We sell household cleaning appliances under our own brand and have them made under contract.
Customers ask for a window cleaning robot that works on two turning pads, for panes they can't reach safely.

1. It walks on upright, framed glass, dry or wet, without slipping, and turns back at the frame.
2. Each pad must keep turning against a drag of 1 N m.
3. Size: at most 330 x 165 mm, and 75 mm off the glass, flexible leads aside, so that it passes behind blinds and fits our carton.
4. Mass: at most 1.2 kg with remote and safety rope, without water or adapter.
5. It runs from our standard adapter: 24 V, 3 A (72 W), 5.5 x 2.1 mm barrel plug with an M8 x 0.75 locking ring.
6. If the mains fails, it stays on the glass for at least 20 minutes.
7. A safety rope of at least 3.5 m stops its fall, even from a full rope length above the point where the rope is tied.
8. It carries 50 ml of water and wets the glass ahead of it in both directions of travel, however it is turned.
9. The cloths come off by hand, without tools, for washing.
10. It can be started at the robot, and steered by remote from 3.5 m.
11. It works at 5 to 40 °C, in damp air and its own spray.
12. Volume is 30,000 a year. We aim for 45 US dollars ex works, packed.
13. The maker is a plastics moulder with a hand assembly line. No mould may have more than three side movements, and no gear or bearing may need setting by hand on the line.

**Design reasoning**

**What the glass asks of the robot**

I take 1.0 kg for the robot and 0.05 kg for its water, so 10.3 N pulls it down the glass. When the body lies level and one pad holds, that weight hangs about 75 mm from the pad's axis: 10.3 x 0.075 = 0.77 N m. The brief's 1 N m covers this by itself.

The rope sets the hardest load. A fall from a full rope length above the tie drops the robot two lengths. With a 1,500 N nylon rope that stretches about a fifth at break, stiffness is 7,500 N per unit strain. The peak is 10.3 + √(10.3² + 2 x 7,500 x 10.3 x 2) = about 570 N.

**Two pads that are also the suction cups**

Each pad is 145 mm across and they stand 150 mm apart, so the robot is 295 mm long. The cloth touches the glass in a ring from about 47 to 67 mm radius. Suction fades across that ring, so I count it to the middle, 57 mm. At 3 kPa a pad presses with 3,000 x π x 0.057² = 31 N.

The size limit would allow 160 mm pads. Drag torque grows with the cube of the diameter, though. With a damp cloth at a friction of 0.5, a 145 mm pad drags 0.5 x 31 x 0.057 = 0.88 N m and a 160 mm pad about 1.2 N m, past the limit.

**One fan for both pads**

A fan for each pad would keep one pad's grip when the other leaks. It would also need a second motor, driver and balanced rotor, and the price aim rules that out. One central fan draws through a common ABS duct on the chassis, and blows out through eleven slots in each side of the cover.

The impeller is 60 mm across. At 24,000 rpm its tip runs at π x 0.06 x 400 = 75 m/s, from which I expect about 3.2 kPa at 2 l/s, still to be tested. It needs about 6 mN m; the bought brushless motor is rated at 10. Impeller, shroud and housings are moulded in glass-filled nylon. The shroud carries a bead that is nibbled away to balance the rotor.

**Pad drives that lie flat**

The duct's roof is 30 mm off the glass. A 38 mm motor standing on an 8 mm gear stage and two 2 mm walls would end at 80 mm, past the limit. So the motors lie parallel to the glass, and a worm turns the drive through a right angle.

A brass worm drives a 25-tooth acetal wheel, and its 12-tooth pinion drives a 44-tooth nylon gear: 25 x 44 / 12 = 91.7:1. The brushed motor gives 21 mN m at 6,300 rpm. At an efficiency of 0.57 the pad gets 0.021 x 91.7 x 0.57 = 1.1 N m at 69 rpm.

At 1 N m the tooth force is 1 / 0.022 = 45 N. Over a 7.4 mm face with a form factor of 0.36, the pinion's roots bear 45 / (7.4 x 0.36) = 17 MPa, and 34 at the drive's 2 N m peak. Acetal yields at about 65, but the teeth's life in fatigue is still to be worked out.

A self-locking worm would hold the body without current. It needs a lead angle of about 4.5 degrees, which cuts the efficiency to about 0.45 and the torque to 0.87 N m. I keep 7.6 degrees and brake the holding pad between swings by shorting its motor.

The 8 mm stainless shaft runs in two 688 bearings, 15 mm apart. If one pad carries all the weight at the glass, the lower bearing, 22 mm up, sees 10.3 x 37 / 15 = 25 N. At the drive's 2 N m peak the gear loads the upper one with about 97 x 23 / 15 = 150 N. Either can bear several hundred. Both seats are moulded to size in one gear case, so nobody sets them.

**Cloths that come off by hand**

The cloth is stretched over a polypropylene ring, which snaps onto six spring hooks of the ABS wheel. The wheel's six spokes drop into six of the ring's 60 notches. Spoke edges and notch crests are pointed, so the ring goes on at any angle. I expect about 25 N to fit it and 35 N to pull it off. The wheel itself is driven by a 3 x 18 mm cross pin, and its screw clamps a washer on steel, not on plastic.

**Water without a pump**

A pump's pick-up would run dry when the robot turns. Instead, one 2 mm wick runs round the tank's wall and through a tube to each nozzle, so part of it lies in the water at every angle. A piezo mesh disc in each nozzle makes the mist. There is one nozzle on each side of the waist, so either direction of travel has one ahead.

The tank fills the end of the body and holds about 51 ml. It needs a clear grade of ABS, as the ordinary one is opaque. Its level shows through a gap in the chassis's band. Three side cores in the base's mould form the filler and the two outlets.

**Staying up when the mains fails**

The battery is a 14.8 V, 650 mAh pack: 9.6 Wh, of which I count on 8.2. It feeds only fan and logic, at up to 16 W: 8.2 / 16 = 0.51 h, or 30 minutes new. The pads stop and both hold. The fan slows to 21,000 rpm and about 2.5 kPa, which leaves 26 N a pad, so the weight needs a friction of 10.3 / (2 x 26) = 0.20.

The rope is 4 m long. It enters through a round-mouthed eye in the chassis, and a figure-eight knot bears on a 3 mm stainless steel plate inside. The plate presses on a buttress, and two ribs lead the pull into the floor.

**One board, and no wire across a turning joint**

Motors, board and battery all sit in the body, so no lead has to reach a turning part. Seven keyed plugs join the leads to the board, which lies under the button and indicators. A gyroscope measures the swing and the motor current shows the frame, so the pads need no encoders. The infrared receiver sits under a dark window. The supply lead's strain relief goes through a notch in the cover, turns a quarter and is trapped by the battery clamp.

**Moulds, assembly and repair**

At 30,000 a year, moulds pay for every housing. Flat gaskets are die-cut and bearings, motors and screws are bought.

The rope is knotted in the open chassis first. Nozzles, tank and wick follow, then duct, gearmotors, fan, battery and board. The cover closes with six screws from below, and wheels and cloths go on last. For repair, the rings snap off, which bares the cover's screws, and the wheels unscrew to free the gearmotors.

**Check against the brief**

1. Grip and frames: to be tested. With the body level and one pad holding, that pad needs a friction of about 0.55 for weight and moment together. The other pad's drag comes on top, unless that pad turns the way that helps to lift. Within 30 degrees of upright it needs about 0.40. Wet glass may give less than the level case needs, so steps stay near upright. Even there the turning pad's drag can use up the holding pad's grip, so the program sets that pad's direction and speed to drive the swing, and runs the holding pad's motor along with it, as a braked pad would take all that drag.
2. Drag: to be tested. The drive gives 1.1 N m by calculation, less the friction of the wheel's lip seal, which may take 0.1 at most and has yet to be calculated.
3. Size: met, 295 x 145 x 64.4 mm over the button.
4. Mass: not shown yet. I estimate 1.09 kg with rope and remote against 1.2, so the first samples must be weighed.
5. Supply: the plug fits; the current is to be tested. By estimate, pads 1.83 A, fan 0.95, mist 0.08 and logic 0.03 make 2.9 A. That leaves only 0.1 A, so the battery charges only while the fan stands.
6. Mains failure: missed once a pack wears below 16 / 3 = 5.3 Wh, the need of 20 minutes. I expect 30 minutes new and 24 with a worn pack, both to be tested, also at 5 °C, where a pack gives less. The fan starts only on a full pack, but how the board tells one that is worn too far is still to be worked out. After an outage the robot stays put until it is taken off to charge.
7. Rope: the length is met. The catch is missed until the ribs, floor, rope and hook are worked out for twice 570 N, and is then to be tested. With the knot on a washer I estimate 37 MPa in the ABS buttress at 570 N, which is close to what ABS bears and too little over people's heads. So a steel plate, some 20 times as stiff as the buttress, takes the bending and reaches to both ribs and the floor. At 1,140 N, with half the pull on a 5 mm arm, it bears 570 x 5 / ((15 - 4.5) x 3² / 6) = 181 MPa, and stainless steel yields at about 210. The buttress's edges shear at 1,140 / (45 x 4) = 6 MPa. The ribs, though, fall from 15 to 4.5 mm in height toward the duct and end at 2, and the stress there and in the floor isn't known. A knot also takes about a quarter of the rope's 1,500 N, which leaves about 1,125. So the rope must be stronger, with the peak reckoned anew for its stiffness, and the snap hook must be of known strength.
8. Water: volume just met, 51 ml. Each disc gets only about 0.2 ml a minute, so wetting is to be tested.
9. Cloths: no tools needed; the snap forces are to be tested.
10. Controls: the button is there; the remote's range is to be tested. Its CR2032 coin cell sits in a clip under the board. The remote's base is the lid, and its three screws keep the cell out of children's reach, which a snap-on lid would not. They must still be made captive, as UL 4200A asks.
11. Climate: to be tested. The board is varnished, with its sockets, switch and pressure port masked, the shaft bearings are sealed, and the wheels' screws are stainless. So are the cover's, as zinc-plated ones would rust in their open wells.
12. Cost: not costed. One fan, brushed pad motors, plastic gears and no encoders serve it.
13. Maker: met. The tank base uses all three side movements. Gears and bearings need no setting, but each fan rotor must be balanced.

The drawing doesn't have five things named above yet: a means to tell a pack's wear, ribs and a floor sized for twice 570 N, a rope and hook to match, a clear tank, and captive screws in the remote.

Three trade-offs remain. A leak at one pad weakens both, so the duct's pressure sensor turns the robot back when suction drops; whether that comes before the grip goes is to be tested. The braked worm can creep under load; how fast must be calculated before release, and the holding motor may have to be driven against it. There is no emergency stop, because the fan holds the robot up; only holding the button down cuts it.

design.py (build123d, millimetres) builds the pieces and their assembly, and ends with product, the parts list, where each made piece names the folder of its shop programs. Its other words: bodies: what moves as one, the first standing still; joins: how the copies of a body hold; joints: a tree, each at 0 in the pose drawn; holds_by: the pair that keeps a setting, or hand, or load; stops: copies that meet at the end of a range; couples: gears, screws, belts and cables; followers: pushed along until they touch; cables: drawn only; order: each copy with the way it comes from, and how far; show: about six seconds of the product at work; stands: false if it is held, hung or bolted down; mounted: what a wall, door or bench holds; beside: lies by the product; in_place: wound, tied or threaded where it sits; yearly: how many are made in a year; spec: the ratings, loads, sizes and flows of such a product; turn: leaves its place by turning; drives: what moves each axis; tools: tool points with their payload. Part 1 of 3:

FILE: design.py
"""Twin-pad window cleaning robot.

Its pieces are drawn with the glass as z = 0 and x along the body, toward the indicators. ON_WINDOW hangs it upright, as it works.
"""

import math

from build123d import *


# Body
PAD_X = 75
END_R, WAIST = 68.5, 61.5
BAND_Z, SEAM_Z, CREASE_Z, TOP_Z = 21, 36, 54, 64
BAND_R, CREASE_R, PLATEAU_R = 67.5, 67.5, 22.5
RECESS_Z, RECESS_FLARE, LIP_L = 43.5, 73, 26  # finger recess: floor, angle of its ends, length of the grip lip
RECESS = [  # z, y and half length of the back wall, corner radius, overhang of the lip, slope of the wall
    (RECESS_Z, 49, 15, 7, 0, 0), (44, 46, 16, 10, 0, 20), (46, 43.5, 18, 13, 0, 50), (49, 42, 20, 15, 0, 68),
    (53, 41, 21, 17, 0, 77), (56.5, 40.5, 21.5, 17.5, 0.3, 80), (59.5, 40, 21.5, 18, 1.2, 82), (TOP_Z, 39.5, 21.5, 19, 1.5, 85)]
SLOTS, SLOT_PITCH, SLOT_W, SLOT_H, SLOT_Z = 11, 4.5, 2.2, 9.2, 51.7
BUTTON_X, BUTTON_D = 48, 16
WINDOW_X, WINDOW_L, WINDOW_W, WINDOW_R = 71, 19.5, 41, 8.5
LENS_X, LENS_PITCH, LENS_D = 89, 10.5, 5
NOTCH_X, NOTCH_W, NOTCH_Z = -134, 5.8, 53
PANEL_Y, PANEL_Z = 35.5, 27
EYE_X, EYE_Z, EYE_D = -35, 29, 7
EYE_BORE, EYE_SEAT, EYE_RIBS = 4.6, WAIST - 3.3, 8.5  # the rope's bore, the face that its plate bears on, and the ribs beside it
KNOT_D, KNOT_L, KNOT_TAIL = 11.5, 10, 10.2  # the knot, and the rope from it through the eye
ANCHOR_W, ANCHOR_T, ANCHOR_BORE = 14.8, 3, 4.5  # the steel plate under the knot
WALL, THIN, RIB, DRAFT, LIP, LEAD_IN = 2, 1.5, 1.2, 1, 2, 0.3  # walls, draft, lip joint and chamfers
RIDGE_H, RIDGE_W = 0.3, 0.5  # energy director of the ultrasonic welds
FLOOR_Z, ROOF_Z = BAND_Z + WALL, TOP_Z - WALL

# Pads
PAD_D, PAD_H, PAD_EDGE, PAD_SHOULDER = 145, 16, 5.5, 10
PILE, SOLE_R, HEM_R, STRETCH = 3, 49, 59, 1.4  # cloth thickness, its two openings and how far the ring stretches it
RING_R, CROWN_W, CROWN_Z, RING_GASKET_R = 47, 2.4, 11.8, 52.8  # the ring's bore, its crown and the gasket round it
SKIRT_R, RIM_Z, DECK_Z, SPOKES = 52, 5, 15, 6  # wheel
RIM_R, ARM_T, ARM_ARC, HOOK_ARC, BARB, HOOK_Z = 55, 1.8, 18, 5.5, 0.8, 6.4  # its snap arms
NOTCHES, STUDS, STUD_R = 60, 24, 62  # the ring's notches for the spokes and its studs for the cloth
VENT_R, VENT_D = 15.8, 9  # suction holes in the wheel
HUB_R, CRADLE_R, CRADLE_Z = 7, 11, 18.4  # its hub, and the cradle for the drive pin
SEAL_R, SEAL_W, SEAL_Z, SEAL_PRESS = 22.2, 3, 17.5, 0.8  # seat of the rotary seal and its lip's preload

# Suction duct and fan
DUCT_R, DUCT_Z, DUCT_TOP, PORT_D = 23, 28, 30, 36
GASKET_R, GASKET_W, FAN_GASKET_D, FOAM, SQUEEZE = 22, 3.5, 40, 2, 0.6
INLET_D, FAN_SPLIT, FAN_ROOF, TOWER_R, TOWER_Z = 26, 41, 46.6, 17.4, 57
SCROLL_R, SCROLL_OFFSET, SCROLL_WALL, MOUTH_L = 34.3, 2.8, 1.8, 12  # twin volute
FAN_WALL, FAN_EAR, COLLAR_H, COLLAR_PLAY = 1.6, 2.5, 0.8, 0.3  # floor and roof; the cover's ears and the collars that locate them
IMPELLER_D, EYE_RING_D, BLADES, SHROUD_Z, BLADE_H, BACK_T = 60, 24, 9, 36.8, 5, 1.4
BELL_D, BELL_Z, BELL_H, FAN_SHAFT, FAN_PCD, MOTOR_BOSS = 28, 44, 9, 4, 19, 8
IMPELLER_BORE = FAN_SHAFT - 0.03
TAP_AT, TAP_Z = (45.5, 4), 38
SPIGOT_D, BORE_D, TUBE_ID, TUBE_D, TUBE_BEND = 3.9, 1.8, 3, 5, 15
BACK_Z, NUT_Z = SHROUD_Z + BLADE_H, SHROUD_Z - 0.8

# Gearmotor, about its output axis
MODULE, BACKLASH, ROOT_R = 1, 0.12, 0.3
WHEEL_TEETH, PINION_TEETH, GEAR_TEETH, WORM_PD = 25, 12, 44, 7.5
SHIFT, WHEEL_W = 0.3, 6  # profile shift, plus on the pinion and minus on the gear; face of the worm wheel
GEARBOX_TURN, CLUSTER_ANGLE = -8, 62
WORM_Z, CASE_FLOOR, TROUGH_TOP, LID_TOP = 38, 32, 46.4, 52.5
MOTOR_X, MOTOR_D, MOTOR_L, MOTOR_PILOT, MOTOR_PITCH, MOTOR_SHAFT = -3, 27.7, 38, 10, 16, 2.3  # 385-size motor
PLATE_W, PLATE_H, PLATE_T, PLATE_R, PLATE_BORE, MOTOR_CLEAR = 32, 13.6, 1.2, 1, MOTOR_PILOT + 0.1, 2.7
WORM_FROM, WORM_L, WORM_HUB, WORM_CHAMFER = 3, 14, 4.8, 0.3
JOURNAL_D, JOURNAL_STEP, JOURNAL_FROM, JOURNAL_TO = 3, 4.2, 25, 28
SHAFT_D, SHAFT_FROM, SHAFT_TO, SHAFT_CHAMFER = 8, 6.4, 46, 0.4
COLLAR_D, NOSE_D, SHOULDER_Z = 10, 6, 8.5  # the wheel's end
PIN_D, PIN_L, PIN_Z, WASHER_T = 3, 18, 17, 0.8  # the wheel's drive pin and washer
KNURL_D, KNURL_Z = 7.6, 39.7  # the gear's end; the knurl rises to 7.9
SHAFT_THREAD, SHAFT_HOLE, SHAFT_MOUTH = 6.5, 8, 3.4  # M3: tapped, drilled, countersunk
BEARING_Z, BEARING_D, BEARING_W, NECK_D = (19.5, 34.5), 16, 5, 20  # seats of two 688 bearings
DOWEL_D, DOWEL_L, DOWEL_Z, DOWEL_BOSS_Z, FACE_Z, FACE_W = 4, 20, 31.4, 34.8, 41, 8
HUB_ROOF = 1.6
BOND, TIGHT, DOWEL_TIGHT, PIN_TIGHT = 0.02, 0.1, 0.03, 0.02  # play of a bonded inner ring; interference of the outer rings, the dowel and the drive pin

# Spray
POD_W, POD_FOOT, POD_Z, POD_FACE = 19, 10.2, 18.5, 47
POD_TOP, POD_BACK, POD_SEAT, POD_SPLIT = 30.8, 36.4, 41.3, 45.5  # the nozzle inside the housing
FEED_Y, FEED_Z, BARB_X, WICK_D = 39, 26, 15, 2  # axis of the spigots on nozzle and tank, and the wick in them
DISC_D, DISC_T, CHAMBER_D, FELT_T = 13.8, 0.8, 10, 3  # piezo mesh disc and the felt behind it
CUSHION, CUSHION_GAP, SEAT_TOP, DISC_LEADS = 1.5, 1.3, 10.7, 4.9  # its rubbers, free and fitted; top of their seat and its leads, from its centre
TANK_X, TANK_R, TANK_TOP, OUTLET_L = 109.4, 66, 52.8, 7  # 50 ml tank
WICK_R, WICK_ANGLE = 61, 19  # the wick's way round the tank, about pad A
FILLER_D, FILLER_X, OUTLET_LAND = 6, 142.2, 6  # filler at the tip of the tank and the outlets' lands

# Electrics
BOARD_X, BOARD_Y, BOARD_Z, BOARD_T = (40, 110), 31, 54, 1.6
BOARD_TOP = BOARD_Z + BOARD_T
SWITCH_H, SWITCH_TRAVEL = 4.6, 0.9  # as fitted: the button takes up the first 0.4 of a 5 mm switch's 1.3 mm stroke
BUTTON_STOP, BUTTON_FLANGE, PIP_D, PIP_H = 60.6, 9.2, 2.5, 0.5
PLUG_PITCH, PLUG_H, SOCKET_L, SOCKET_H = 2, 2.4, 7.6, 4.8  # JST PH, side entry
WAYS = {2: "Two-way", 3: "Three-way", 4: "Four-way"}
SOCKETS = {  # ways, middle of the mouth, the way it faces
    "supply": (4, (BOARD_X[0], 25), 180), "battery": (3, (BOARD_X[0], 14.5), 180), "fan": (3, (BOARD_X[0], -18), 180),
    "motor B": (2, (BOARD_X[0], -26.5), 180), "motor A": (2, (56, BOARD_Y), 90),
    "left nozzle": (2, (65, BOARD_Y), 90), "right nozzle": (2, (65, -BOARD_Y), -90)}
BATTERY_X, BATTERY_L, BATTERY_W, BATTERY_H = -118.8, 21, 53, 25  # the largest pack, with its wrap
BATTERY_PLAY, BATTERY_SWELL = 0.5, 3
CLAMP_Z = FLOOR_Z + BATTERY_H + BATTERY_SWELL
BATTERY_PAD, PAD_FOAM, PAD_POCKET = (BATTERY_L - 8, BATTERY_W - 8, 2), 5, 0.6  # length, width and corner radius; thickness; depth of its pocket
WIRE_D, COMB_X, SUPPLY_Y, BATTERY_LEAD_Y = 1.2, -82, 47, 39.5
CORD_X, CORD_D, RELIEF_D, RELIEF_L, RELIEF_T, RELIEF_TOP = -135.2, 4, 5.4, 10, 3, 58  # supply lead and its moulded strain relief
SHELF_Z = NOTCH_Z - RELIEF_T

# Remote; places are measured from its middle
REMOTE_L, REMOTE_W = 105, 27
REMOTE_H, REMOTE_SPLIT, REMOTE_BOARD_Z, REMOTE_BOARD_T = 13.5, 7, 6.4, 1  # heights
PAD_KEY_X, PAD_KEY, CENTRE_KEY, KEY_PROUD = 10.5, 23, 11.5, 1
KEYS = [(38.5, 0, 14), *((x, y, 9.5) for x in (27.5, -9.5) for y in (6.5, -6.5))]  # x, y, width
KEY_L, ARROW_R = 6.3, 8
KEY_SWITCH_H = 1.5
CELL_D, CELL_H, CELL_X = 20, 3.2, -28  # coin cell CR2032, under the board

# Screws for plastics and where they stand
PILOT_D, CLEAR_D, BOSS_D, WELL_D, EAR_D = 2.3, 3.2, 6, 6.4, 8
SMALL_PILOT, SMALL_CLEAR, SMALL_BOSS = 1.7, 2.4, 4.6
FILLED_PILOT = 2.45  # in glass-filled nylon
COVER_SCREWS = [(s * 102.5, t * 52, 42) for s in (1, -1) for t in (1, -1)] + [(-22, t * 52.5, 31) for t in (1, -1)]
DUCT_SCREWS, DUCT_EAR_Z = [(s * 31, t * 31) for s in (1, -1) for t in (1, -1)], 33
FAN_SCREWS = [(s * x, s * y) for s in (1, -1) for x, y in ((42.5, 11.5), (38.6, -17))]
POD_SCREWS = [(s * 5.5, 32.4) for s in (1, -1)]
CLAMP_SCREWS = [(BATTERY_X, t * 31.5) for t in (1, -1)]
REMOTE_SCREWS, REMOTE_SEAT = [(-46, 0), (46, 6.8), (46, -6.8)], 5.3
DUCT_POST, CHASSIS_POST = (45.5, -8.5), (105, -20)


def polar(r, angle):
    return r * math.cos(math.radians(angle)), r * math.sin(math.radians(angle))


def lean(height, angle=DRAFT):
    return abs(height) * math.tan(math.radians(angle))


CLUSTER_AT = polar(MODULE * (PINION_TEETH + GEAR_TEETH) / 2, CLUSTER_ANGLE)
WORM_Y = CLUSTER_AT[1] + (MODULE * WHEEL_TEETH + WORM_PD) / 2
WORM_MESH, LEAD = CLUSTER_AT[0] - MOTOR_X, math.pi * MODULE
WHEEL_LEAD = math.pi * WHEEL_TEETH * WORM_PD  # of the wheel's helix, whose angle is the worm's lead angle
LEAD_ANGLE = math.degrees(math.atan(MODULE / WORM_PD))
MOUNT_EARS = [(polar(33.5, -108), (0, 0)), (polar(31, -42), (0, 0)), ((10, 53.5), (10, WORM_Y))]  # screw, root of its ear
LID_EARS = [(polar(28.7, angle), (0, 0)) for angle in (15, 150)]
LID_POST = (12, WORM_Y)
SIDES = [Rot(0, 0, 0), Rot(0, 0, 180)]
GEARBOXES = [side * Pos(PAD_X, 0) * Rot(0, 0, GEARBOX_TURN) for side in SIDES]
ON_MOTOR = Pos(MOTOR_X, WORM_Y, WORM_Z) * Rot(0, 90, 0)
UPRIGHT = (Align.CENTER, Align.CENTER, Align.MIN)
CUT = Mode.SUBTRACT


def spot(place, *point):
    """Where a point of a placed piece lies in the product."""
    return tuple((place * Pos(*point)).position)[: len(point)]


MOUNT_SCREWS = [spot(box, *at) for box in GEARBOXES for at, _ in MOUNT_EARS]
BOARD_SCREWS = [DUCT_POST, CHASSIS_POST, spot(GEARBOXES[0], *LID_POST)]
FAN_MOTOR_SCREWS = [polar(FAN_PCD / 2, 90 * k) for k in range(4)]
MOTOR_HOLES = [(0, way * MOTOR_PITCH / 2) for way in (1, -1)]
VENTS = [polar(VENT_R, (k + 0.5) * 360 / SPOKES) for k in range(SPOKES)]
LENSES = [(LENS_X, k * LENS_PITCH) for k in (-1, 0, 1)]
KEY_SWITCHES = [key[:2] for key in KEYS] + [(PAD_KEY_X + x, y) for x, y in [(0, 0), *(polar(ARROW_R, 90 * k) for k in range(4))]]
FILLER_Z = (PANEL_Z + SEAM_Z) / 2


# Sketches and features that many pieces share

def rect(x0, x1, y0, y1, r=0):
    with BuildSketch() as sketch, Locations(((x0 + x1) / 2, (y0 + y1) / 2)):
        RectangleRounded(abs(x1 - x0), abs(y1 - y0), r) if r else Rectangle(abs(x1 - x0), abs(y1 - y0))
    return sketch.sketch


def centred(x, y, length, width, r=0):
    return rect(x - length / 2, x + length / 2, y - width / 2, y + width / 2, r)


def oblong(a, b, width):
    """A slot between the centres a and b."""
    run = Vector(b) - Vector(a)
    with BuildSketch() as sketch, Locations((Vector(a) + Vector(b)) / 2):
        SlotCenterToCenter(run.length, width, rotation=math.degrees(math.atan2(run.Y, run.X)))
    return sketch.sketch


def prism(sketch, z0, z1, draft=DRAFT, mode=Mode.ADD, at=Location()):
    """Extrudes a sketch from z0 to z1; it narrows toward z1 by the draft."""
    solid = extrude(sketch, abs(z1 - z0), dir=(0, 0, 1), taper=draft, mode=Mode.PRIVATE)
    add(at * Pos(0, 0, z0) * (solid if z1 > z0 else solid.mirror(Plane.XY)), mode=mode)


def rounds(places, d, z0, z1, draft=DRAFT, mode=Mode.ADD, at=Location()):
    """Bosses or cored holes: d across at z1, and wider by the draft toward z0."""
    radii = (d / 2 + lean(z1 - z0, draft), d / 2)[:: 1 if z1 > z0 else -1]
    with Locations([at * Pos(x, y, min(z0, z1)) for x, y in places]):
        Cone(*radii, abs(z1 - z0), align=UPRIGHT, mode=mode) if draft else Cylinder(d / 2, abs(z1 - z0), align=UPRIGHT, mode=mode)


def holes(places, d, z0, z1, at=Location()):
    rounds(places, d, z0, z1, 0, CUT, at)


def cored(places, d, mouth, floor, at=Location()):
    """Deep holes on tapered pins, d across halfway down."""
    rounds(places, d - lean(mouth - floor, 0.6), mouth, floor, 0.6, CUT, at)


def turned(points, mode=Mode.ADD, at=Location(), arc=360):
    """Revolves an outline of (r, z) about z; a third number rounds that corner."""
    with BuildSketch() as section:
        Polygon(*[p[:2] for p in points], align=None)
        for r, z, *radius in points:
            if radius:
                fillet(section.vertices().sort_by_distance((r, z, 0))[0], radius[0])
    add(at * revolve(Plane.XZ * section.sketch, Axis.Z, arc, mode=Mode.PRIVATE), mode=mode)


def lead_in(places, d, z, way, at=Location()):
    """Chamfers the mouths of holes that run from z upward (way 1) or downward (-1)."""
    for x, y in places:
        turned([(0, z), (d / 2 + LEAD_IN, z), (d / 2 - 0.2, z + way * (LEAD_IN + 0.2)), (0, z + way * (LEAD_IN + 0.2))], CUT, at * Pos(x, y))


def spigot(place, z0, z1, at=Location()):
    """A barbed spigot for a 3 mm tube, with its lead-in at z1."""
    barb, neck = SPIGOT_D / 2, SPIGOT_D / 2 - 0.1
    turned([(0, z0), (neck + lean(z1 - 3 - z0), z0), (neck, z1 - 3), (barb, z1 - 2.8), (neck, z1 - 0.4), (TUBE_ID / 2, z1), (0, z1)], at=at * Pos(*place))


def weld_ridge(outline, inset, z):
    """An energy director under a face at z, inset from the edge. It is drawn unmelted; in welding the piece sinks by its height."""
    flank = 30
    with BuildPart(mode=Mode.PRIVATE) as ridge:
        prism(outline(inset - RIDGE_W / 2), z, z - RIDGE_H, flank)
        prism(outline(inset + RIDGE_W / 2 - lean(RIDGE_H, flank)), z - RIDGE_H, z, flank, CUT)
    return ridge.part


def hull(side):
    """The waisted solid whose wall has the profile side, in (r, z) from a pad's axis."""
    bay = (PAD_X**2 + WAIST**2 - END_R**2) / (2 * (END_R - WAIST))
    angle = math.degrees(math.asin(PAD_X / (bay + END_R)))
    faces = []
    for half in SIDES:
        arcs = [(spot(half, PAD_X, 0), 180 + 2 * angle), (spot(half, 0, WAIST + bay), 2 * angle)]
        for edge in (half * Pos(PAD_X, 0) * Rot(0, 0, 90 + angle) * Rot(90, 0, 0) * side).edges():
            faces += [Face.revolve(edge, arc, Axis(centre, (0, 0, -1))) for centre, arc in arcs]
    rims = ShapeList(edge for face in faces for edge in face.edges() if edge.bounding_box().size.Z < 1e-3).group_by(Axis.Z)
    return Solid(Shell([*faces, Face(Wire(rims[0])), Face(Wire(rims[-1]))])).fix()


def band(r0, z0, r1, z1):
    return hull(Edge.make_line((r0, z0), (r1, z1)))


def gear_outline(teeth, shift=0):
    """Involute teeth of 20 degrees with rounded roots, the first one on +x."""
    pitch = MODULE * teeth / 2
    base, root, tip = pitch * math.cos(math.radians(20)), pitch - (1.25 - shift) * MODULE, pitch + (1 + shift) * MODULE
    involute = lambda r: math.tan(math.acos(min(base / r, 1))) - math.acos(min(base / r, 1))
    thickness = LEAD / 2 + 2 * shift * lean(MODULE, 20) - BACKLASH
    half = lambda r: math.degrees(thickness / (2 * pitch) + involute(pitch) - involute(r))
    foot = root + ROOT_R
    low, flare = max(base, foot), math.degrees(ROOT_R / root)
    with BuildSketch() as sketch:
        with BuildLine():
            for k in range(teeth):
                middle = k * 360 / teeth
                for way in (-1, 1):
                    ThreePointArc(*[polar(r, middle + way * half(r)) for r in (low, (low + tip) / 2, tip)])
                    if low > foot:
                        Line(*[polar(r, middle + way * half(low)) for r in (foot, low)])
                    ThreePointArc(*[polar(root + up * ROOT_R, middle + way * (half(low) + out * flare)) for up, out in ((1, 0), (0.3, 0.3), (0, 1))])
                RadiusArc(polar(tip, middle - half(tip)), polar(tip, middle + half(tip)), -tip)
                RadiusArc(polar(root, middle + half(low) + flare), polar(root, middle + 360 / teeth - half(low) - flare), -root)
        make_face()
    return sketch.sketch


ORIGIN = [(0, 0)]
PADS = [(PAD_X, 0), (-PAD_X, 0)]
TO_RIGHT = Rot(90, 0, 0)  # z toward -y, y upward
TO_LEFT = Rot(0, 0, 180) * TO_RIGHT  # z toward +y, y upward
TO_FRONT = Rot(0, 0, 90) * TO_RIGHT  # z toward +x, x toward +y, y upward


# Cover and what sits in it

def cover_hull(inset=0):
    crease = (CREASE_R - inset, CREASE_Z - 0.65 * inset)
    with BuildLine() as side:
        Line((END_R - inset, SEAM_Z), crease)
        TangentArc((PLATEAU_R, TOP_Z - inset), crease, tangent=(1, 0))
        fillet(side.vertices().sort_by_distance((*crease, 0))[0], 3 - inset)
    return hull(side.wire())


def recess(skin=0):
    """The scoop of the right finger recess, or with skin the wall behind it."""
    sections = []
    for z, back, half, r, lip, slope in RECESS:
        down, out = polar(skin, slope)
        back, r, mouth = out - back, r + out, -END_R - 5
        crest = back - (0 if skin else lip)
        dx, dy = polar(r, 90 - RECESS_FLARE)
        x, y = half + dx, back - r + dy
        flared = x + lean(y - mouth, 90 - RECESS_FLARE)
        with BuildLine() as rim:
            Line((-LIP_L / 2, crest), (LIP_L / 2, crest))
            for way in (1, -1):
                Spline((way * LIP_L / 2, crest), (way * half, back), tangents=((way, 0), (way, 0)))
                RadiusArc((way * half, back), (way * x, y), way * r)
            Polyline((x, y), (flared, mouth), (-flared, mouth), (-x, y))
        sections.append(Pos(0, 0, z - down) * rim.wire())
    return Solid.make_loft(sections)


def vent_slots():
    """The exhaust slots through the right recess."""
    with BuildPart() as slots:
        with BuildSketch(Plane.XZ.offset(35)), Locations((0, SLOT_Z)), GridLocations(SLOT_PITCH, 0, SLOTS, 1):
            SlotOverall(SLOT_H, SLOT_W, rotation=90)
        extrude(amount=15)
    return slots.part


def notch():
    with BuildPart() as cutter:
        prism(oblong((NOTCH_X, 0), (NOTCH_X - 15, 0), NOTCH_W + 2 * lean(TOP_Z - NOTCH_Z)), TOP_Z, NOTCH_Z)
    return cutter.part


def window_outline(grow=0):
    return centred(WINDOW_X, 0, WINDOW_L + 2 * grow, WINDOW_W + 2 * grow, WINDOW_R + grow)


def make_cover():
    with BuildPart() as room:
        add(cover_hull(WALL))
        add([side * recess(WALL) for side in SIDES], mode=CUT)
        # Screw bosses, ribs that hold the tank down, cheeks over the strain relief's flange, and the button's guide
        for x, y, seat in COVER_SCREWS:
            top = TOP_Z if abs(x) > PAD_X else RECESS_Z
            rounds([(x, y)], BOSS_D, top, seat + WALL, mode=CUT)
        for way in (1, -1):
            prism(centred(TANK_X + 11, way * 18, 14, RIB + 0.3), TOP_Z, TANK_TOP, mode=CUT)
            prism(centred(CORD_X - 0.8, way * (NOTCH_W / 2 + 0.8), RELIEF_D + 1.6, 2.4), RELIEF_TOP, NOTCH_Z, mode=CUT)
        rounds([(BUTTON_X, 0)], BUTTON_D + 3, TOP_Z, BUTTON_STOP, mode=CUT)
    with BuildPart() as cover:
        add(cover_hull())
        add([side * recess() for side in SIDES], mode=CUT)
        add(room.part, mode=CUT)
        rounds([at[:2] for at in COVER_SCREWS if at[2] + WALL < SEAM_Z], BOSS_D, RECESS_Z - 1, COVER_SCREWS[-1][2] + WALL)
        # Rebate for the chassis's lip
        add(band(END_R - 0.95, SEAM_Z, END_R - 1.05, SEAM_Z + LIP + 0.1) - band(END_R - 2.5, SEAM_Z, END_R - 2.5, SEAM_Z + LIP + 0.1), mode=CUT)
        for x, y, seat in COVER_SCREWS:
            cored([(x, y)], PILOT_D, seat + WALL, seat + (14 if abs(x) > PAD_X else 11))
            lead_in([(x, y)], PILOT_D, seat + WALL, 1)
        add([side * vent_slots() for side in SIDES], mode=CUT)
        add(notch(), mode=CUT)
        holes([(BUTTON_X, 0)], BUTTON_D, BUTTON_STOP, TOP_Z)
        lead_in([(BUTTON_X, 0)], BUTTON_D - 0.2, BUTTON_STOP, 1)
        holes(LENSES, LENS_D, ROOF_Z - 1, TOP_Z)
        lead_in(LENSES, LENS_D, ROOF_Z, 1)
        prism(window_outline(), ROOF_Z - 1, TOP_Z, 0, CUT)
    return cover.part


def make_button():
    r, stop = BUTTON_D / 2 - 0.2, BUTTON_STOP
    with BuildPart() as button:
        # Crowned cap, with a flange and a cross whose pip works the switch, however the cap cocks
        turned([(0, ROOF_Z + 0.7), (r - 1.5, ROOF_Z + 0.7), (r - 1.4, stop - 1),
                (BUTTON_FLANGE, stop - 1), (BUTTON_FLANGE, stop), (r, stop), (r - 0.07, TOP_Z + 0.2, 0.6), (3, TOP_Z + 0.4), (0, TOP_Z + 0.4)])
        for turn in (0, 90):
            prism(centred(0, 0, 5.5, RIB), ROOF_Z + 0.7, BOARD_TOP + SWITCH_H + PIP_H, at=Rot(0, 0, turn))
        rounds(ORIGIN, PIP_D, ROOF_Z + 0.7, BOARD_TOP + SWITCH_H)
    return button.part


def make_window():
    with BuildPart() as window:
        prism(window_outline(-0.15), ROOF_Z, TOP_Z, 0)
        prism(window_outline(1.5), ROOF_Z - 1, ROOF_Z, 0)  # glue flange
        prism(window_outline(-1.5), ROOF_Z - 1, ROOF_Z + 0.5, mode=CUT)
    return window.part


def make_lens():
    r, foot = LENS_D / 2 - 0.1, BOARD_TOP + 2
    with BuildPart() as lens:
        # The light pipe and its shoulder lie under the cover
        turned([(0, foot), (1.5, foot), (1.6, ROOF_Z - 1), (r + 1, ROOF_Z - 1), (r + 1, ROOF_Z), (r, ROOF_Z), (r, TOP_Z, 0.3), (0, TOP_Z)])
    return lens.part


# Chassis and suction duct

def duct_outline(r):
    return oblong(*PADS, 2 * r)


def panel_gap(play=0):
    """The gap in the band that the tank's panel fills."""
    with BuildPart() as gap:
        prism(rect(PAD_X + 50, PAD_X + 80, play - PANEL_Y, PANEL_Y - play), SEAM_Z + LIP, PANEL_Z + play)
    return gap.part


def rope_eye():
    """A bore for the rope, with a round mouth that doesn't chafe it."""
    bore, mouth = EYE_BORE / 2, WAIST + 0.9
    with BuildPart() as eye:
        turned([(0, EYE_SEAT - 1), (bore - 0.05, EYE_SEAT - 1), (bore + 0.05, mouth - 1.1, 2), (EYE_D / 2, mouth), (EYE_D / 2 + 1.6, WAIST + 4), (0, WAIST + 4)],
               at=Pos(EYE_X, 0, EYE_Z) * TO_LEFT)
    return eye.part


def pod_window():
    return rect(-POD_W / 2 - 0.2, POD_W / 2 + 0.2, POD_BACK - 0.2, POD_FACE + 0.2, 0.5)


def post(at, z0, z1):
    """A tall screw post, cored from below."""
    rounds(at, BOSS_D + 0.4, z0 + WALL, z1)
    rounds(at, 3.2, z0, z1 - 11, mode=CUT)
    cored(at, PILOT_D, z1, z1 - 9)
    lead_in(at, PILOT_D, z1, -1)


def make_chassis():
    groove_in, groove_out = GASKET_R - GASKET_W / 2 - 0.3, GASKET_R + GASKET_W / 2 + 0.3
    with BuildPart() as chassis:
        add(band(BAND_R, BAND_Z, END_R, SEAM_Z))
        fillet(chassis.edges().group_by(Axis.Z)[0], 1)
        add(band(END_R - 1.2, SEAM_Z, END_R - 1.25, SEAM_Z + LIP))
        add(band(BAND_R - WALL + 0.1, FLOOR_Z, END_R - WALL - 0.15, SEAM_Z + LIP), mode=CUT)
        add(panel_gap(), mode=CUT)
        # The rope's stopper knot bears through a steel plate on a buttress; two ribs lead the 570 N of a fall into the floor as far as the duct
        with BuildPart(mode=Mode.PRIVATE) as anchor:
            for way in (1, -1):
                prism(centred(EYE_X + way * EYE_RIBS, END_R / 2, 1.8, END_R), FLOOR_Z, SEAM_Z + LIP, 0.6)
            with BuildSketch(Plane.YZ.offset(EYE_X)):
                Polygon((groove_out + 0.5, FLOOR_Z), (END_R, FLOOR_Z), (END_R, SEAM_Z + LIP), (WAIST - 12, SEAM_Z + LIP), (DUCT_SCREWS[0][1] + 5, DUCT_Z - 0.5),
                        (groove_out + 0.5, FLOOR_Z + 2), align=None)
            extrude(amount=EYE_RIBS + WALL, both=True, mode=Mode.INTERSECT)
            prism(rect(EYE_X - EYE_RIBS, EYE_X + EYE_RIBS, EYE_SEAT, END_R), FLOOR_Z, SEAM_Z + LIP, 0.5)
            add(band(BAND_R - THIN, FLOOR_Z, END_R - THIN, SEAM_Z + LIP), mode=Mode.INTERSECT)  # all three end within the band's wall
        add(anchor.part)
        prism(centred(EYE_X, EYE_SEAT - ANCHOR_T - KNOT_L - 1, 2 * EYE_RIBS, THIN), FLOOR_Z, EYE_Z + 2)  # closes the knot's pocket
        add(rope_eye(), mode=CUT)
        # Comb that guides the supply and battery leads
        prism(rect(COMB_X - 1, COMB_X + 1, BATTERY_LEAD_Y - 4.2, SUPPLY_Y + 4.8), FLOOR_Z, FLOOR_Z + 7)
        for y, wires in ((SUPPLY_Y, 4), (BATTERY_LEAD_Y, 3)):
            prism(centred(COMB_X, y, 4, wires * (WIRE_D + 0.1) + 0.4), FLOOR_Z + 7, FLOOR_Z + 2, mode=CUT)
        # Gasket groove; its inner rib rises round the ports and carries the duct cover
        for r, top in ((groove_out, FLOOR_Z + 2.5), (groove_in - RIB, DUCT_Z)):
            prism(duct_outline(r + RIB), FLOOR_Z, top)
            prism(duct_outline(r + lean(top - FLOOR_Z)), top, FLOOR_Z, mode=CUT)
        prism(centred(0, 0, 2 * PAD_X + 8, 2 * GASKET_R), FLOOR_Z + 2.5, DUCT_Z, 0, CUT)
        holes(PADS, PORT_D, BAND_Z, FLOOR_Z)
        # Bosses for the duct cover, the gearmotors, the board and the battery clamp
        for places, top in ((DUCT_SCREWS, DUCT_EAR_Z - WALL), (MOUNT_SCREWS, DUCT_TOP)):
            rounds(places, BOSS_D, FLOOR_Z, top)
            cored(places, PILOT_D, top, FLOOR_Z - 0.3)
            lead_in(places, PILOT_D, top, -1)
        post([CHASSIS_POST], BAND_Z, BOARD_Z)
        post(CLAMP_SCREWS, BAND_Z, CLAMP_Z)
        # Wells for the cover's screws
        for x, y, seat in COVER_SCREWS:
            rounds([(x, y)], WELL_D + 2.6, FLOOR_Z, seat + WALL)
            rounds([(x, y)], WELL_D, BAND_Z, seat, mode=CUT)
            holes([(x, y)], CLEAR_D, seat, seat + WALL)
        for side, gearbox in zip(SIDES, GEARBOXES):
            # Nozzle window and its bosses
            prism(pod_window(), BAND_Z, FLOOR_Z, 0, CUT, side)
            rounds(POD_SCREWS, SMALL_BOSS, FLOOR_Z, FEED_Z, at=side)
            holes(POD_SCREWS, SMALL_PILOT, BAND_Z, FEED_Z, side)
            # Saddle under the motor's tail
            prism(centred(MOTOR_X - 28, WORM_Y, THIN, 14), FLOOR_Z, FLOOR_Z + 3, at=gearbox)
            holes(ORIGIN, MOTOR_D + 0.2, -MOTOR_L, 0, gearbox * ON_MOTOR)
        # Ribs that locate the tank and the battery
        for way in (1, -1):
            prism(centred(TANK_X - 0.7, way * 29, THIN, 10), FLOOR_Z, FLOOR_Z + 5)
            prism(centred(BATTERY_X, way * (BATTERY_W / 2 + BATTERY_PLAY + THIN / 2), 16, THIN), FLOOR_Z, FLOOR_Z + 6)
            prism(centred(BATTERY_X + way * (BATTERY_L / 2 + BATTERY_PLAY + THIN / 2), 0, THIN, 16), FLOOR_Z, FLOOR_Z + 6)
    return chassis.part


def make_duct_gasket():
    with BuildPart() as gasket:
        prism(duct_outline(GASKET_R + GASKET_W / 2) - duct_outline(GASKET_R - GASKET_W / 2), 0, FOAM, 0)
    return gasket.part


def make_duct_cover():
    foot = FLOOR_Z + FOAM - SQUEEZE
    with BuildPart() as duct:
        prism(duct_outline(DUCT_R), DUCT_Z, DUCT_TOP)
        prism(duct_outline(DUCT_R), DUCT_Z, foot)
        prism(duct_outline(DUCT_R - WALL), foot, DUCT_Z, mode=CUT)
        # Ears, each a cup over a boss of the chassis
        for x, y in DUCT_SCREWS:
            prism(oblong((x, y), (x, math.copysign(DUCT_R - 1, y)), EAR_D), DUCT_Z, DUCT_TOP, 0)
        rounds(DUCT_SCREWS, BOSS_D + 3.2, DUCT_Z, DUCT_EAR_Z)
        holes(DUCT_SCREWS, BOSS_D + 0.3, DUCT_Z, DUCT_EAR_Z - WALL)
        holes(DUCT_SCREWS, CLEAR_D, DUCT_Z, DUCT_EAR_Z)
        # Fan inlet, and an O-ring seat (20 x 1.5) round each gearmotor's neck
        holes(ORIGIN, INLET_D, DUCT_Z, DUCT_TOP)
        lead_in(ORIGIN, INLET_D, DUCT_TOP, -1)
        rounds(PADS, NECK_D + 7, DUCT_Z, DUCT_Z - 0.8)
        holes(PADS, NECK_D + 0.3, DUCT_Z - 1, DUCT_TOP)
        holes(PADS, NECK_D + 4, DUCT_TOP - 1.2, DUCT_TOP)
        lead_in(PADS, NECK_D + 0.3, DUCT_TOP - 1.2, -1)
        rounds(FAN_SCREWS, BOSS_D, DUCT_TOP, FAN_SPLIT - WALL)
        cored(FAN_SCREWS, PILOT_D, FAN_SPLIT - WALL, DUCT_TOP - 0.7)
        lead_in(FAN_SCREWS, PILOT_D, FAN_SPLIT - WALL, -1)
        post([DUCT_POST], DUCT_Z, BOARD_Z)
        # Tap for the pressure sensor
        spigot(TAP_AT, DUCT_TOP, TAP_Z)
        cored([TAP_AT], BORE_D, TAP_Z, DUCT_Z)
    return duct.part


# Fan

FAN_FOOT = DUCT_TOP + FOAM - SQUEEZE
FAN_FLOOR, FAN_CEILING = FAN_FOOT + FAN_WALL, FAN_ROOF - FAN_WALL


def make_fan_gasket():
    with BuildPart() as gasket:
        rounds(ORIGIN, FAN_GASKET_D, 0, FOAM, 0)
        holes(ORIGIN, INLET_D, 0, FOAM)
    return gasket.part


def fan_ears(z0, z1):
    for x, y in FAN_SCREWS:
        prism(oblong((x, y), (0.9 * x, 0.9 * y), EAR_D), z0, z1, 0)


MOUTH_X = math.sqrt((SCROLL_R + SCROLL_WALL) ** 2 - MOUTH_L**2) - SCROLL_OFFSET


def scroll():
    """The volute's outside: two half circles, set off from each other, that each run out in a straight mouth."""
    r = SCROLL_R + SCROLL_WALL
    far = r + SCROLL_OFFSET
    with BuildSketch() as sketch:
        with BuildLine():
            for way in (1, -1):
                ThreePointArc((way * MOUTH_X, way * MOUTH_L), (-way * SCROLL_OFFSET, way * r), (-way * far, 0))
                Polyline((-way * far, 0), (-way * far, -way * MOUTH_L), (-way * MOUTH_X, -way * MOUTH_L))
        make_face()
    return sketch.sketch


def scroll_room():
    """Each scroll widens from its tongue, 1.5 off the impeller, to a throat of 3.8, and its mouth to 5.6."""
    far, tongue, r = SCROLL_R + SCROLL_OFFSET, SCROLL_R - SCROLL_OFFSET, SCROLL_R + SCROLL_WALL
    lip = (MOUTH_X + 0.3, math.sqrt(r**2 - (MOUTH_X + 0.3 + SCROLL_OFFSET) ** 2))
    with BuildSketch() as sketch:
        with BuildLine():
            for way in (1, -1):
                at = lambda x, y: (way * x, way * y)
                ThreePointArc(at(tongue, 0), at(-SCROLL_OFFSET, SCROLL_R), at(-far, 0))
                Polyline(at(far, 0), at(far, MOUTH_L + 5), at(lip[0], MOUTH_L + 5), at(*lip))
                RadiusArc(at(*lip), at(tongue + SCROLL_WALL, 0), r)
                ThreePointArc(at(tongue + SCROLL_WALL, 0), at(tongue + SCROLL_WALL / 2, -SCROLL_WALL / 2), at(tongue, 0))
        make_face()
    return sketch.sketch


def make_fan_base():
    throat, floor, eye = INLET_D / 2 - FAN_WALL, FAN_FLOOR, EYE_RING_D / 2
    with BuildPart() as base:
        fan_ears(FAN_SPLIT - WALL, FAN_SPLIT)
        prism(scroll(), FAN_SPLIT - WALL, FAN_SPLIT, 0)
        prism(scroll(), FAN_SPLIT - WALL, FAN_FOOT)
        prism(scroll_room(), FAN_SPLIT, floor, mode=CUT)
        rounds(FAN_SCREWS, BOSS_D - 0.8, FAN_SPLIT, FAN_SPLIT + COLLAR_H, 0)
        holes(FAN_SCREWS, CLEAR_D, FAN_SPLIT - WALL, FAN_SPLIT + COLLAR_H)
        # Inlet, and the labyrinth ring round the impeller's eye
        rounds(ORIGIN, INLET_D - 0.6, FAN_FOOT, DUCT_Z + 0.5, 2)
        rounds(ORIGIN, 2 * throat, floor, DUCT_Z + 0.5, mode=CUT)
        turned([(eye + 2, floor), (eye + 3.2, floor), (eye + 3.1, floor + 1.8), (eye + 2.1, floor + 1.8)])
    return base.part


def fan_lead_window():
    with BuildPart() as window:
        prism(rect(TOWER_R - 5, TOWER_R + 2, -4, 4), TOWER_Z + WALL, TOWER_Z - 3.5, at=Rot(0, 0, -40))
    return window.part


def make_fan_cover():
    ceiling, top = FAN_CEILING, TOWER_Z + 1.8
    with BuildPart() as cover:
        fan_ears(FAN_SPLIT, FAN_SPLIT + FAN_EAR)
        prism(scroll(), FAN_SPLIT, FAN_ROOF)
        turned([(0, FAN_ROOF), (TOWER_R + 0.3, FAN_ROOF), (TOWER_R, top, 2), (0, top)])
        prism(scroll_room(), FAN_SPLIT, ceiling, mode=CUT)
        turned([(0, FAN_SPLIT), (TOWER_R + 2, FAN_SPLIT), (TOWER_R + 2, ceiling), (TOWER_R - 1.4, ceiling, 1), (TOWER_R - 1.7, TOWER_Z, 0.6), (0, TOWER_Z)], CUT)
        holes(FAN_SCREWS, BOSS_D - 0.8 + COLLAR_PLAY, FAN_SPLIT, FAN_SPLIT + COLLAR_H)
        holes(FAN_SCREWS, CLEAR_D, FAN_SPLIT, FAN_SPLIT + FAN_EAR)
        holes(ORIGIN, MOTOR_BOSS + 0.2, TOWER_Z, top)
        lead_in(ORIGIN, MOTOR_BOSS + 0.2, TOWER_Z, 1)
        holes(FAN_MOTOR_SCREWS, CLEAR_D + 0.2, TOWER_Z, top)
        add(fan_lead_window(), mode=CUT)
    return cover.part


def blade(width=RIB):
    """A backward-curved blade that runs out to the rim; the impeller turns anticlockwise."""
    with BuildLine() as path:
        ThreePointArc(polar(EYE_RING_D / 2 + 1.5, 0), polar(21, -34), polar(IMPELLER_D / 2 - 0.7, -56))
    with BuildSketch() as sketch:
        SlotArc(path.wire(), width)
    return sketch.sketch


def make_impeller(moulded=False):
    """As moulded, the bore is small and ends blind under the central gate."""
    top, edge = BACK_Z + BACK_T, SHROUD_Z - RIDGE_H
    with BuildPart() as impeller:
        rounds(ORIGIN, IMPELLER_D, BACK_Z, top, 0)
        for k in range(BLADES):
            turn = Rot(0, 0, k * 360 / BLADES)
            prism(blade(), BACK_Z, edge, at=turn)
            prism(blade(RIDGE_W), edge, edge - RIDGE_H, 0, at=turn)  # energy director, drawn unmelted
        rounds(ORIGIN, FAN_SHAFT + 3.4, BACK_Z, NUT_Z, 8)
        if moulded:
            rounds(ORIGIN, FAN_SHAFT - 0.8, NUT_Z, BACK_Z, mode=CUT)
        else:
            holes(ORIGIN, IMPELLER_BORE, NUT_Z, top)
            lead_in(ORIGIN, FAN_SHAFT, top, -1)
    return impeller.part


def make_shroud():
    eye, rim, under = EYE_RING_D / 2, IMPELLER_D / 2, SHROUD_Z - THIN
    with BuildPart() as shroud:
        turned([(eye, FAN_FOOT + 2), (eye + 1.3, FAN_FOOT + 2), (eye + 1.4, under), (rim, under), (rim, SHROUD_Z), (eye, SHROUD_Z, 0.6)])
        turned([(rim - 1.6, under), (rim - 1.5, under - 1), (rim, under - 1), (rim, under)])  # bead that is nibbled to balance the rotor
        for k in range(BLADES):  # grooves that locate the blades and take the melt
            prism(blade(), SHROUD_Z - 2 * RIDGE_H, SHROUD_Z, 0, CUT, Rot(0, 0, k * 360 / BLADES))
    return shroud.part


def make_fan_stator():
    with BuildPart() as stator:
        rounds(ORIGIN, BELL_D - 2, TOWER_Z - 3.6, TOWER_Z, 0)
        rounds(ORIGIN, MOTOR_BOSS, BELL_Z + 1.4, TOWER_Z + 1, 0)
        rounds(ORIGIN, BELL_D - 6, BELL_Z + 2.5, BELL_Z + BELL_H - 1, 0)
        holes(ORIGIN, FAN_SHAFT + 0.1, BELL_Z, TOWER_Z + 1)
        holes(FAN_MOTOR_SCREWS, 3, TOWER_Z - 3.6, TOWER_Z)
    return stator.part


def make_fan_rotor():
    with BuildPart() as rotor:
        turned([(0, BACK_Z + BACK_T), (4, BACK_Z + BACK_T), (4, BELL_Z), (BELL_D / 2, BELL_Z, 0.8), (BELL_D / 2, BELL_Z + BELL_H), (BELL_D / 2 - 2.7, BELL_Z + BELL_H),
                (BELL_D / 2 - 2.7, BELL_Z + 1.3), (FAN_SHAFT / 2, BELL_Z + 1.3), (FAN_SHAFT / 2, TOWER_Z + 1), (0, TOWER_Z + 1)])
        rounds(ORIGIN, FAN_SHAFT, NUT_Z + 0.4, BACK_Z + BACK_T, 0)
        rounds(ORIGIN, 3, NUT_Z + 0.4, NUT_Z - 5, 0)  # M3
    return rotor.part


# Gearmotor: worm 25:1, spur gears 44:12

GEAR_ROOM = MODULE * (GEAR_TEETH + 2 - 2 * SHIFT) + 1.4
WHEEL_ROOM = MODULE * (WHEEL_TEETH + 2) + 1.6
GEAR_RIM = MODULE * GEAR_TEETH / 2 - 3.8
JOURNAL_X = MOTOR_X + JOURNAL_FROM
TROUGH_W, HEADS_W = 13.2, 22.4


def plate_slot(grow=0):
    return rect(MOTOR_X - 0.1 - grow, MOTOR_X + PLATE_T + 0.1 + grow, WORM_Y - PLATE_W / 2 - 0.15 - grow, WORM_Y + PLATE_W / 2 + 0.15 + grow)


def case_half(round_z, trough_z, way):
    """Walls of one half of the gear case, from the split at the worm's axis up (way 1) or down (-1)."""
    rooms = [rect(MOTOR_X + 1, JOURNAL_X - 1.2, WORM_Y - TROUGH_W / 2, WORM_Y + TROUGH_W / 2), rect(MOTOR_X + 1, MOTOR_X + 4.4, WORM_Y - HEADS_W / 2, WORM_Y + HEADS_W / 2)]
    bowls = [((0, 0), GEAR_ROOM), (CLUSTER_AT, WHEEL_ROOM)]
    for at, d in bowls:
        rounds([at], d + 2 * WALL - 2 * lean(round_z - WORM_Z), WORM_Z, round_z)
    for room in rooms:
        box = room.bounding_box()
        prism(rect(box.min.X, box.max.X + WALL, box.min.Y - WALL, box.max.Y + WALL, 1), WORM_Z, trough_z)
    prism(plate_slot(1.7), WORM_Z, trough_z)
    # Half of the seat for the worm's bearing 683 (3 x 7 x 3), which takes its thrust both ways
    axis = Pos(JOURNAL_X, WORM_Y, WORM_Z) * Rot(0, 90, 0)
    nose = Solid.make_cylinder(5.5, 5.3, angle=180)
    add(axis * Rot(0, 0, 90 * way) * nose)
    for at, d in bowls:
        rounds([at], d - 2 * lean(round_z - WORM_Z), WORM_Z, round_z - way * WALL, mode=CUT)
    for room in rooms:
        prism(room, WORM_Z, trough_z - way * WALL, mode=CUT)
    holes(ORIGIN, 7, -0.1, 3.1, axis)
    holes(ORIGIN, 5.4, -2, 3.7, axis)
    prism(plate_slot(), WORM_Z, WORM_Z + way * (PLATE_H / 2 + 0.05), 0.5, CUT)
    prism(rect(MOTOR_X - 5, MOTOR_X + 0.2, WORM_Y - MOTOR_D / 2 - 0.4, WORM_Y + MOTOR_D / 2 + 0.4), WORM_Z, trough_z, mode=CUT)


def make_gear_case():
    lower, upper = BEARING_Z
    with BuildPart() as case:
        for at, root in MOUNT_EARS + LID_EARS:
            rounds([at], BOSS_D + 0.2, WORM_Z, DUCT_TOP)
            prism(oblong(at, root, 2.4), WORM_Z, DUCT_TOP)
        case_half(DUCT_TOP, DUCT_TOP, -1)
        holes([at for at, _ in MOUNT_EARS], CLEAR_D, DUCT_TOP, WORM_Z)
        holes([at for at, _ in LID_EARS], FILLED_PILOT, DUCT_TOP, WORM_Z)
        # Neck with the seats of two bearings 688 (8 x 16 x 5), whose rubber seals keep the suction in.
        # They are moulded to size, in line; the shaft's collar and the gear's hub hold both bearings against the shoulder between them
        rounds(ORIGIN, NECK_D - 2 * lean(DUCT_TOP - lower), DUCT_TOP, lower)
        rounds(ORIGIN, NECK_D - 0.4, CASE_FLOOR, upper + BEARING_W)
        for z in BEARING_Z:
            holes(ORIGIN, BEARING_D - TIGHT, z, z + BEARING_W)
        rounds(ORIGIN, BEARING_D - 2.2, upper, lower + BEARING_W, mode=CUT)
        for z, way in ((lower, 1), (upper + BEARING_W, -1)):
            lead_in(ORIGIN, BEARING_D, z, way)
        rounds([CLUSTER_AT], DOWEL_D + 3.6, CASE_FLOOR, DOWEL_BOSS_Z)
        holes([CLUSTER_AT], DOWEL_D - DOWEL_TIGHT, DOWEL_Z, WORM_Z)
        lead_in([CLUSTER_AT], DOWEL_D, DOWEL_BOSS_Z, -1)
    return case.part


def make_gear_lid():
    ears = [at for at, _ in MOUNT_EARS + LID_EARS]
    with BuildPart() as lid:
        for at, root in MOUNT_EARS + LID_EARS:
            prism(oblong(at, root, EAR_D - 0.5), WORM_Z, WORM_Z + WALL, 0)
        case_half(LID_TOP, TROUGH_TOP, 1)
        holes(ears, CLEAR_D, WORM_Z, WORM_Z + WALL)
        rounds([CLUSTER_AT], DOWEL_D + 3.6, LID_TOP - WALL, FACE_Z + FACE_W + 0.3)
        holes([CLUSTER_AT], DOWEL_D + 0.05, FACE_Z, DOWEL_Z + DOWEL_L + 0.3)  # carries the dowel's other end
        lead_in([CLUSTER_AT], DOWEL_D, FACE_Z + FACE_W + 0.3, 1)
        # A boss and two rests for the main board
        rounds([LID_POST], BOSS_D, TROUGH_TOP, BOARD_Z)
        holes([LID_POST], FILLED_PILOT, TROUGH_TOP - 0.9, BOARD_Z)
        rounds([polar(19, angle) for angle in (95, 250)], 2.5, LID_TOP, BOARD_Z)
    return lid.part


def make_motor_plate():
    with BuildPart() as plate:
        prism(centred(0, 0, PLATE_H, PLATE_W, PLATE_R), 0, PLATE_T, 0)
        holes(ORIGIN, PLATE_BORE, 0, PLATE_T)
        holes(MOTOR_HOLES, MOTOR_CLEAR, 0, PLATE_T)
    return plate.part


def make_pad_motor():
    with BuildPart() as motor:
        turned([(0, -MOTOR_L - 2.5), (4.5, -MOTOR_L - 2.5), (4.5, -MOTOR_L), (MOTOR_D / 2, -MOTOR_L), (MOTOR_D / 2, 0, 1), (MOTOR_PILOT / 2, 0), (MOTOR_PILOT / 2, 2.5), (0, 2.5)])
        holes(ORIGIN, MOTOR_SHAFT + 0.06, -MOTOR_L - 1, 3)
        holes(MOTOR_HOLES, 2.5, -4, 0)
        for way in (1, -1):  # terminals
            prism(centred(way * 8, 0, 0.5, 2.8), -MOTOR_L, -MOTOR_L - 3, 0)
    return motor.part


def make_motor_shaft():
    with BuildPart() as shaft:
        turned([(0, -MOTOR_L - 1), (MOTOR_SHAFT / 2, -MOTOR_L - 1), (MOTOR_SHAFT / 2, 14.7), (MOTOR_SHAFT / 2 - 0.3, 15), (0, 15)])
    return shaft.part


WORM_TIP, WORM_ROOT = WORM_PD / 2 + MODULE, WORM_PD / 2 - 1.25 * MODULE
WORM_ENDS = WORM_MESH - WORM_L / 2, WORM_MESH + WORM_L / 2
GROOVE_FLOOR = LEAD / 2 + BACKLASH / 2 - 2 * lean(1.25 * MODULE, 20)
WORM_BORE, WORM_DEPTH = MOTOR_SHAFT - 0.05, 13.5
CLUSTER_TURN, GEAR_TURN = CLUSTER_ANGLE + 180, CLUSTER_ANGLE + 180 / GEAR_TEETH  # a tooth of the pinion stands in a gap of the gear
WORM_FIRST = WORM_MESH - LEAD * (2.75 + (CLUSTER_TURN - 90) * WHEEL_TEETH / 360 % 1)  # and a tooth of the wheel in the worm's groove

def make_worm():
    hub, (start, end), tip = WORM_HUB / 2, WORM_ENDS, (JOURNAL_D - BOND) / 2
    with BuildPart() as worm:
        turned([(WORM_BORE / 2 + WORM_CHAMFER, WORM_FROM), (hub, WORM_FROM), (hub, start), (WORM_TIP, start), (WORM_TIP, end), (JOURNAL_STEP / 2, end),
                (JOURNAL_STEP / 2, JOURNAL_FROM), (tip, JOURNAL_FROM), (tip, JOURNAL_TO - WORM_CHAMFER), (tip - WORM_CHAMFER, JOURNAL_TO), (0, JOURNAL_TO),
                (0, WORM_FROM + WORM_DEPTH + 0.3 * WORM_BORE), (WORM_BORE / 2, WORM_FROM + WORM_DEPTH), (WORM_BORE / 2, WORM_FROM + WORM_CHAMFER)])
        # One start, right-handed
        with BuildSketch() as groove:
            mouth = GROOVE_FLOOR / 2 + lean(WORM_TIP + 0.1 - WORM_ROOT, 20)
            Polygon((WORM_ROOT, -GROOVE_FLOOR / 2), (WORM_TIP + 0.1, -mouth), (WORM_TIP + 0.1, mouth), (WORM_ROOT, GROOVE_FLOOR / 2), align=None)
        one_turn = sweep(Plane.XZ * groove.sketch, Edge.make_helix(LEAD, LEAD, WORM_PD / 2), is_frenet=True, mode=Mode.PRIVATE)
        for k in range(6):
            add(Pos(0, 0, WORM_FIRST + k * LEAD) * one_turn, mode=CUT)
    return worm.part


def make_cluster_gear(blank=False):
    """The wheel's teeth are right-handed, at the worm's lead angle; the blank has none."""
    foot, twist = FACE_Z - WHEEL_W, 360 * WHEEL_W / WHEEL_LEAD
    with BuildPart() as gear:
        if blank:
            rounds(ORIGIN, MODULE * (WHEEL_TEETH + 2), foot, FACE_Z, 0)
        else:
            section = Pos(0, 0, foot) * Rot(0, 0, -twist / 2) * gear_outline(WHEEL_TEETH).face()
            add(Solid.extrude_linear_with_rotation(section, (0, 0, foot), (0, 0, WHEEL_W), twist))
        prism(gear_outline(PINION_TEETH, SHIFT), FACE_Z, FACE_Z + FACE_W, 0)
        turned([(4, foot), (9, foot), (8.9, FACE_Z - WALL, 0.5), (4.1, FACE_Z - WALL, 0.5)], CUT)
        holes(ORIGIN, DOWEL_D + 0.2, foot, FACE_Z + FACE_W)
        lead_in(ORIGIN, DOWEL_D + 0.2, foot, 1)
    return gear.part


def make_output_gear():
    bottom, top, rim, hub = FACE_Z + 0.6, FACE_Z + FACE_W, GEAR_RIM, KNURL_D / 2 + 2.4
    with BuildPart() as gear:
        prism(gear_outline(GEAR_TEETH, -SHIFT), bottom, top, 0)
        turned([(0, SHAFT_TO + HUB_ROOF), (rim, SHAFT_TO + HUB_ROOF), (rim, top), (0, top)], CUT)
        turned([(0, bottom), (rim, bottom), (rim - 0.1, SHAFT_TO - 0.6, 0.5), (0, SHAFT_TO - 0.6)], CUT)
        turned([(0, KNURL_Z), (COLLAR_D / 2 + 0.2, KNURL_Z), (hub - 0.1, KNURL_Z + 0.8), (hub, SHAFT_TO), (0, SHAFT_TO)])
        for k in range(6):
            prism(rect(hub - 1, rim + 1, -RIB / 2, RIB / 2), SHAFT_TO, bottom + 1, at=Rot(0, 0, 60 * k))
        holes(ORIGIN, KNURL_D - 0.08, KNURL_Z, SHAFT_TO)
        lead_in(ORIGIN, KNURL_D, KNURL_Z, 1)
        holes(ORIGIN, CLEAR_D + 0.2, SHAFT_TO, top)
    return gear.part


def make_output_shaft():
    r, head, knurl, collar, c = (SHAFT_D - BOND) / 2, COLLAR_D / 2, KNURL_D / 2, BEARING_Z[0], SHAFT_CHAMFER
    tapped_hole = [(0, 0), (SHAFT_MOUTH / 2, 0), (1.5, SHAFT_MOUTH / 2 - 1.5), (1.5, SHAFT_THREAD), (1.25, SHAFT_THREAD), (1.25, SHAFT_HOLE), (0, SHAFT_HOLE + 0.75)]
    with BuildPart() as shaft:
        # The gear's seat has a straight knurl, which is drawn plain
        turned([(0, SHAFT_FROM), (NOSE_D / 2 - c, SHAFT_FROM), (NOSE_D / 2, SHAFT_FROM + c), (NOSE_D / 2, SHOULDER_Z), (head - c, SHOULDER_Z), (head, SHOULDER_Z + c),
                (head, collar), (r, collar), (r, KNURL_Z - c), (knurl, KNURL_Z), (knurl, SHAFT_TO - c), (knurl - c, SHAFT_TO), (0, SHAFT_TO)])
        holes(ORIGIN, PIN_D - PIN_TIGHT, -head, head, Pos(0, 0, PIN_Z) * TO_FRONT)
        for end, way in ((SHAFT_FROM, 1), (SHAFT_TO, -1)):
            turned([(radius, end + way * depth) for radius, depth in tapped_hole], CUT)
    return shaft.part


# Pads

def make_wheel():
    floor, under, slot = SHOULDER_Z - WALL, DECK_Z - WALL, (PIN_L + 0.6, PIN_D + 0.05)
    arm_foot, arm_top = HOOK_Z - 1, HOOK_Z + 3
    with BuildPart() as wheel:
        # Deck and skirt; the snap holds the skirt's foot on the ring's gasket
        turned([(0, under), (SKIRT_R - 2.1, under, 0.6), (SKIRT_R - 2, HOOK_Z), (SKIRT_R, HOOK_Z), (SKIRT_R - 0.2, DECK_Z, 2), (0, DECK_Z)])
        rounds(ORIGIN, 2 * HUB_R, under, floor)
        # The spokes have a V edge, which finds a notch of the ring
        with BuildSketch(Plane.YZ.offset(HUB_R - 1)):
            side = [(THIN / 2 - 0.07, floor + 0.8), (THIN / 2, under)]
            Polygon((0, floor), *side, *[(-y, z) for y, z in reversed(side)], align=None)
        spoke = extrude(amount=SKIRT_R - HUB_R, mode=Mode.PRIVATE)
        with PolarLocations(0, SPOKES):
            add(spoke)
        for k in range(SPOKES):
            # A spring arm runs along the skirt; its hook is ramped both ways, so the ring goes on with 25 N and comes off with 35
            root = Rot(0, 0, (k + 1 / 3) * 360 / SPOKES)
            turned([(SKIRT_R - 1, HOOK_Z), (RIM_R, HOOK_Z), (RIM_R, arm_top), (SKIRT_R - 1, arm_top)], at=root, arc=2.5)
            turned([(RIM_R - ARM_T, arm_foot), (RIM_R, arm_foot), (RIM_R, arm_top), (RIM_R - ARM_T, arm_top)], at=root, arc=ARM_ARC)
            turned([(RIM_R, arm_foot), (RIM_R + BARB, HOOK_Z), (RIM_R + BARB, HOOK_Z + 0.8), (RIM_R, HOOK_Z + 0.8 + BARB)], at=root * Rot(0, 0, ARM_ARC - HOOK_ARC), arc=HOOK_ARC)
        holes(VENTS, VENT_D, under, DECK_Z)
        for r in (SEAL_R - RIB, SEAL_R + SEAL_W):
            turned([(r, DECK_Z), (r + RIB, DECK_Z), (r + RIB, SEAL_Z), (r, SEAL_Z)])
        # Cradle for the drive pin, whose ends bear with 7 MPa at the rated torque
        rounds(ORIGIN, 2 * CRADLE_R - 0.2, DECK_Z, CRADLE_Z)
        with BuildSketch(mode=Mode.PRIVATE) as pocket:
            Circle(CRADLE_R - THIN)
            Circle(HUB_R, mode=CUT)
            add(rect(-CRADLE_R, CRADLE_R, PIN_D / 2 + WALL, CRADLE_R), mode=Mode.INTERSECT)
        for side in SIDES:
            prism(pocket.sketch, CRADLE_Z, DECK_Z, mode=CUT, at=side)
        prism(centred(0, 0, *slot), PIN_Z - PIN_D / 2 - 0.1, CRADLE_Z, 0, CUT)
        prism(centred(0, 0, *(size + 0.8 for size in slot)), CRADLE_Z, CRADLE_Z - 0.5, 42, CUT)
        # The floor lies free between the shaft's shoulder and the washer: the screw clamps steel on steel
        rounds(ORIGIN, COLLAR_D + 0.1, CRADLE_Z, SHOULDER_Z, 0.6, CUT)
        lead_in(ORIGIN, COLLAR_D + 0.3, CRADLE_Z, -1)
        holes(ORIGIN, NOSE_D + 0.1, floor, SHOULDER_Z)
    return wheel.part


def make_rotary_seal():
    inner, outer, tip = SEAL_R - 0.5, SEAL_R + SEAL_W + 0.05, BAND_Z + SEAL_PRESS
    with BuildPart() as seal:
        # The foot is stretched into its groove; the lip leans out, so that the outside air presses it on
        turned([(inner, DECK_Z), (outer, DECK_Z), (outer, SEAL_Z + 0.3), (outer + 3.6, tip - 0.4), (outer + 3.6, tip), (outer + 2.9, tip), (outer - 1.3, SEAL_Z + 0.4), (inner, SEAL_Z + 0.4)])
    return seal.part
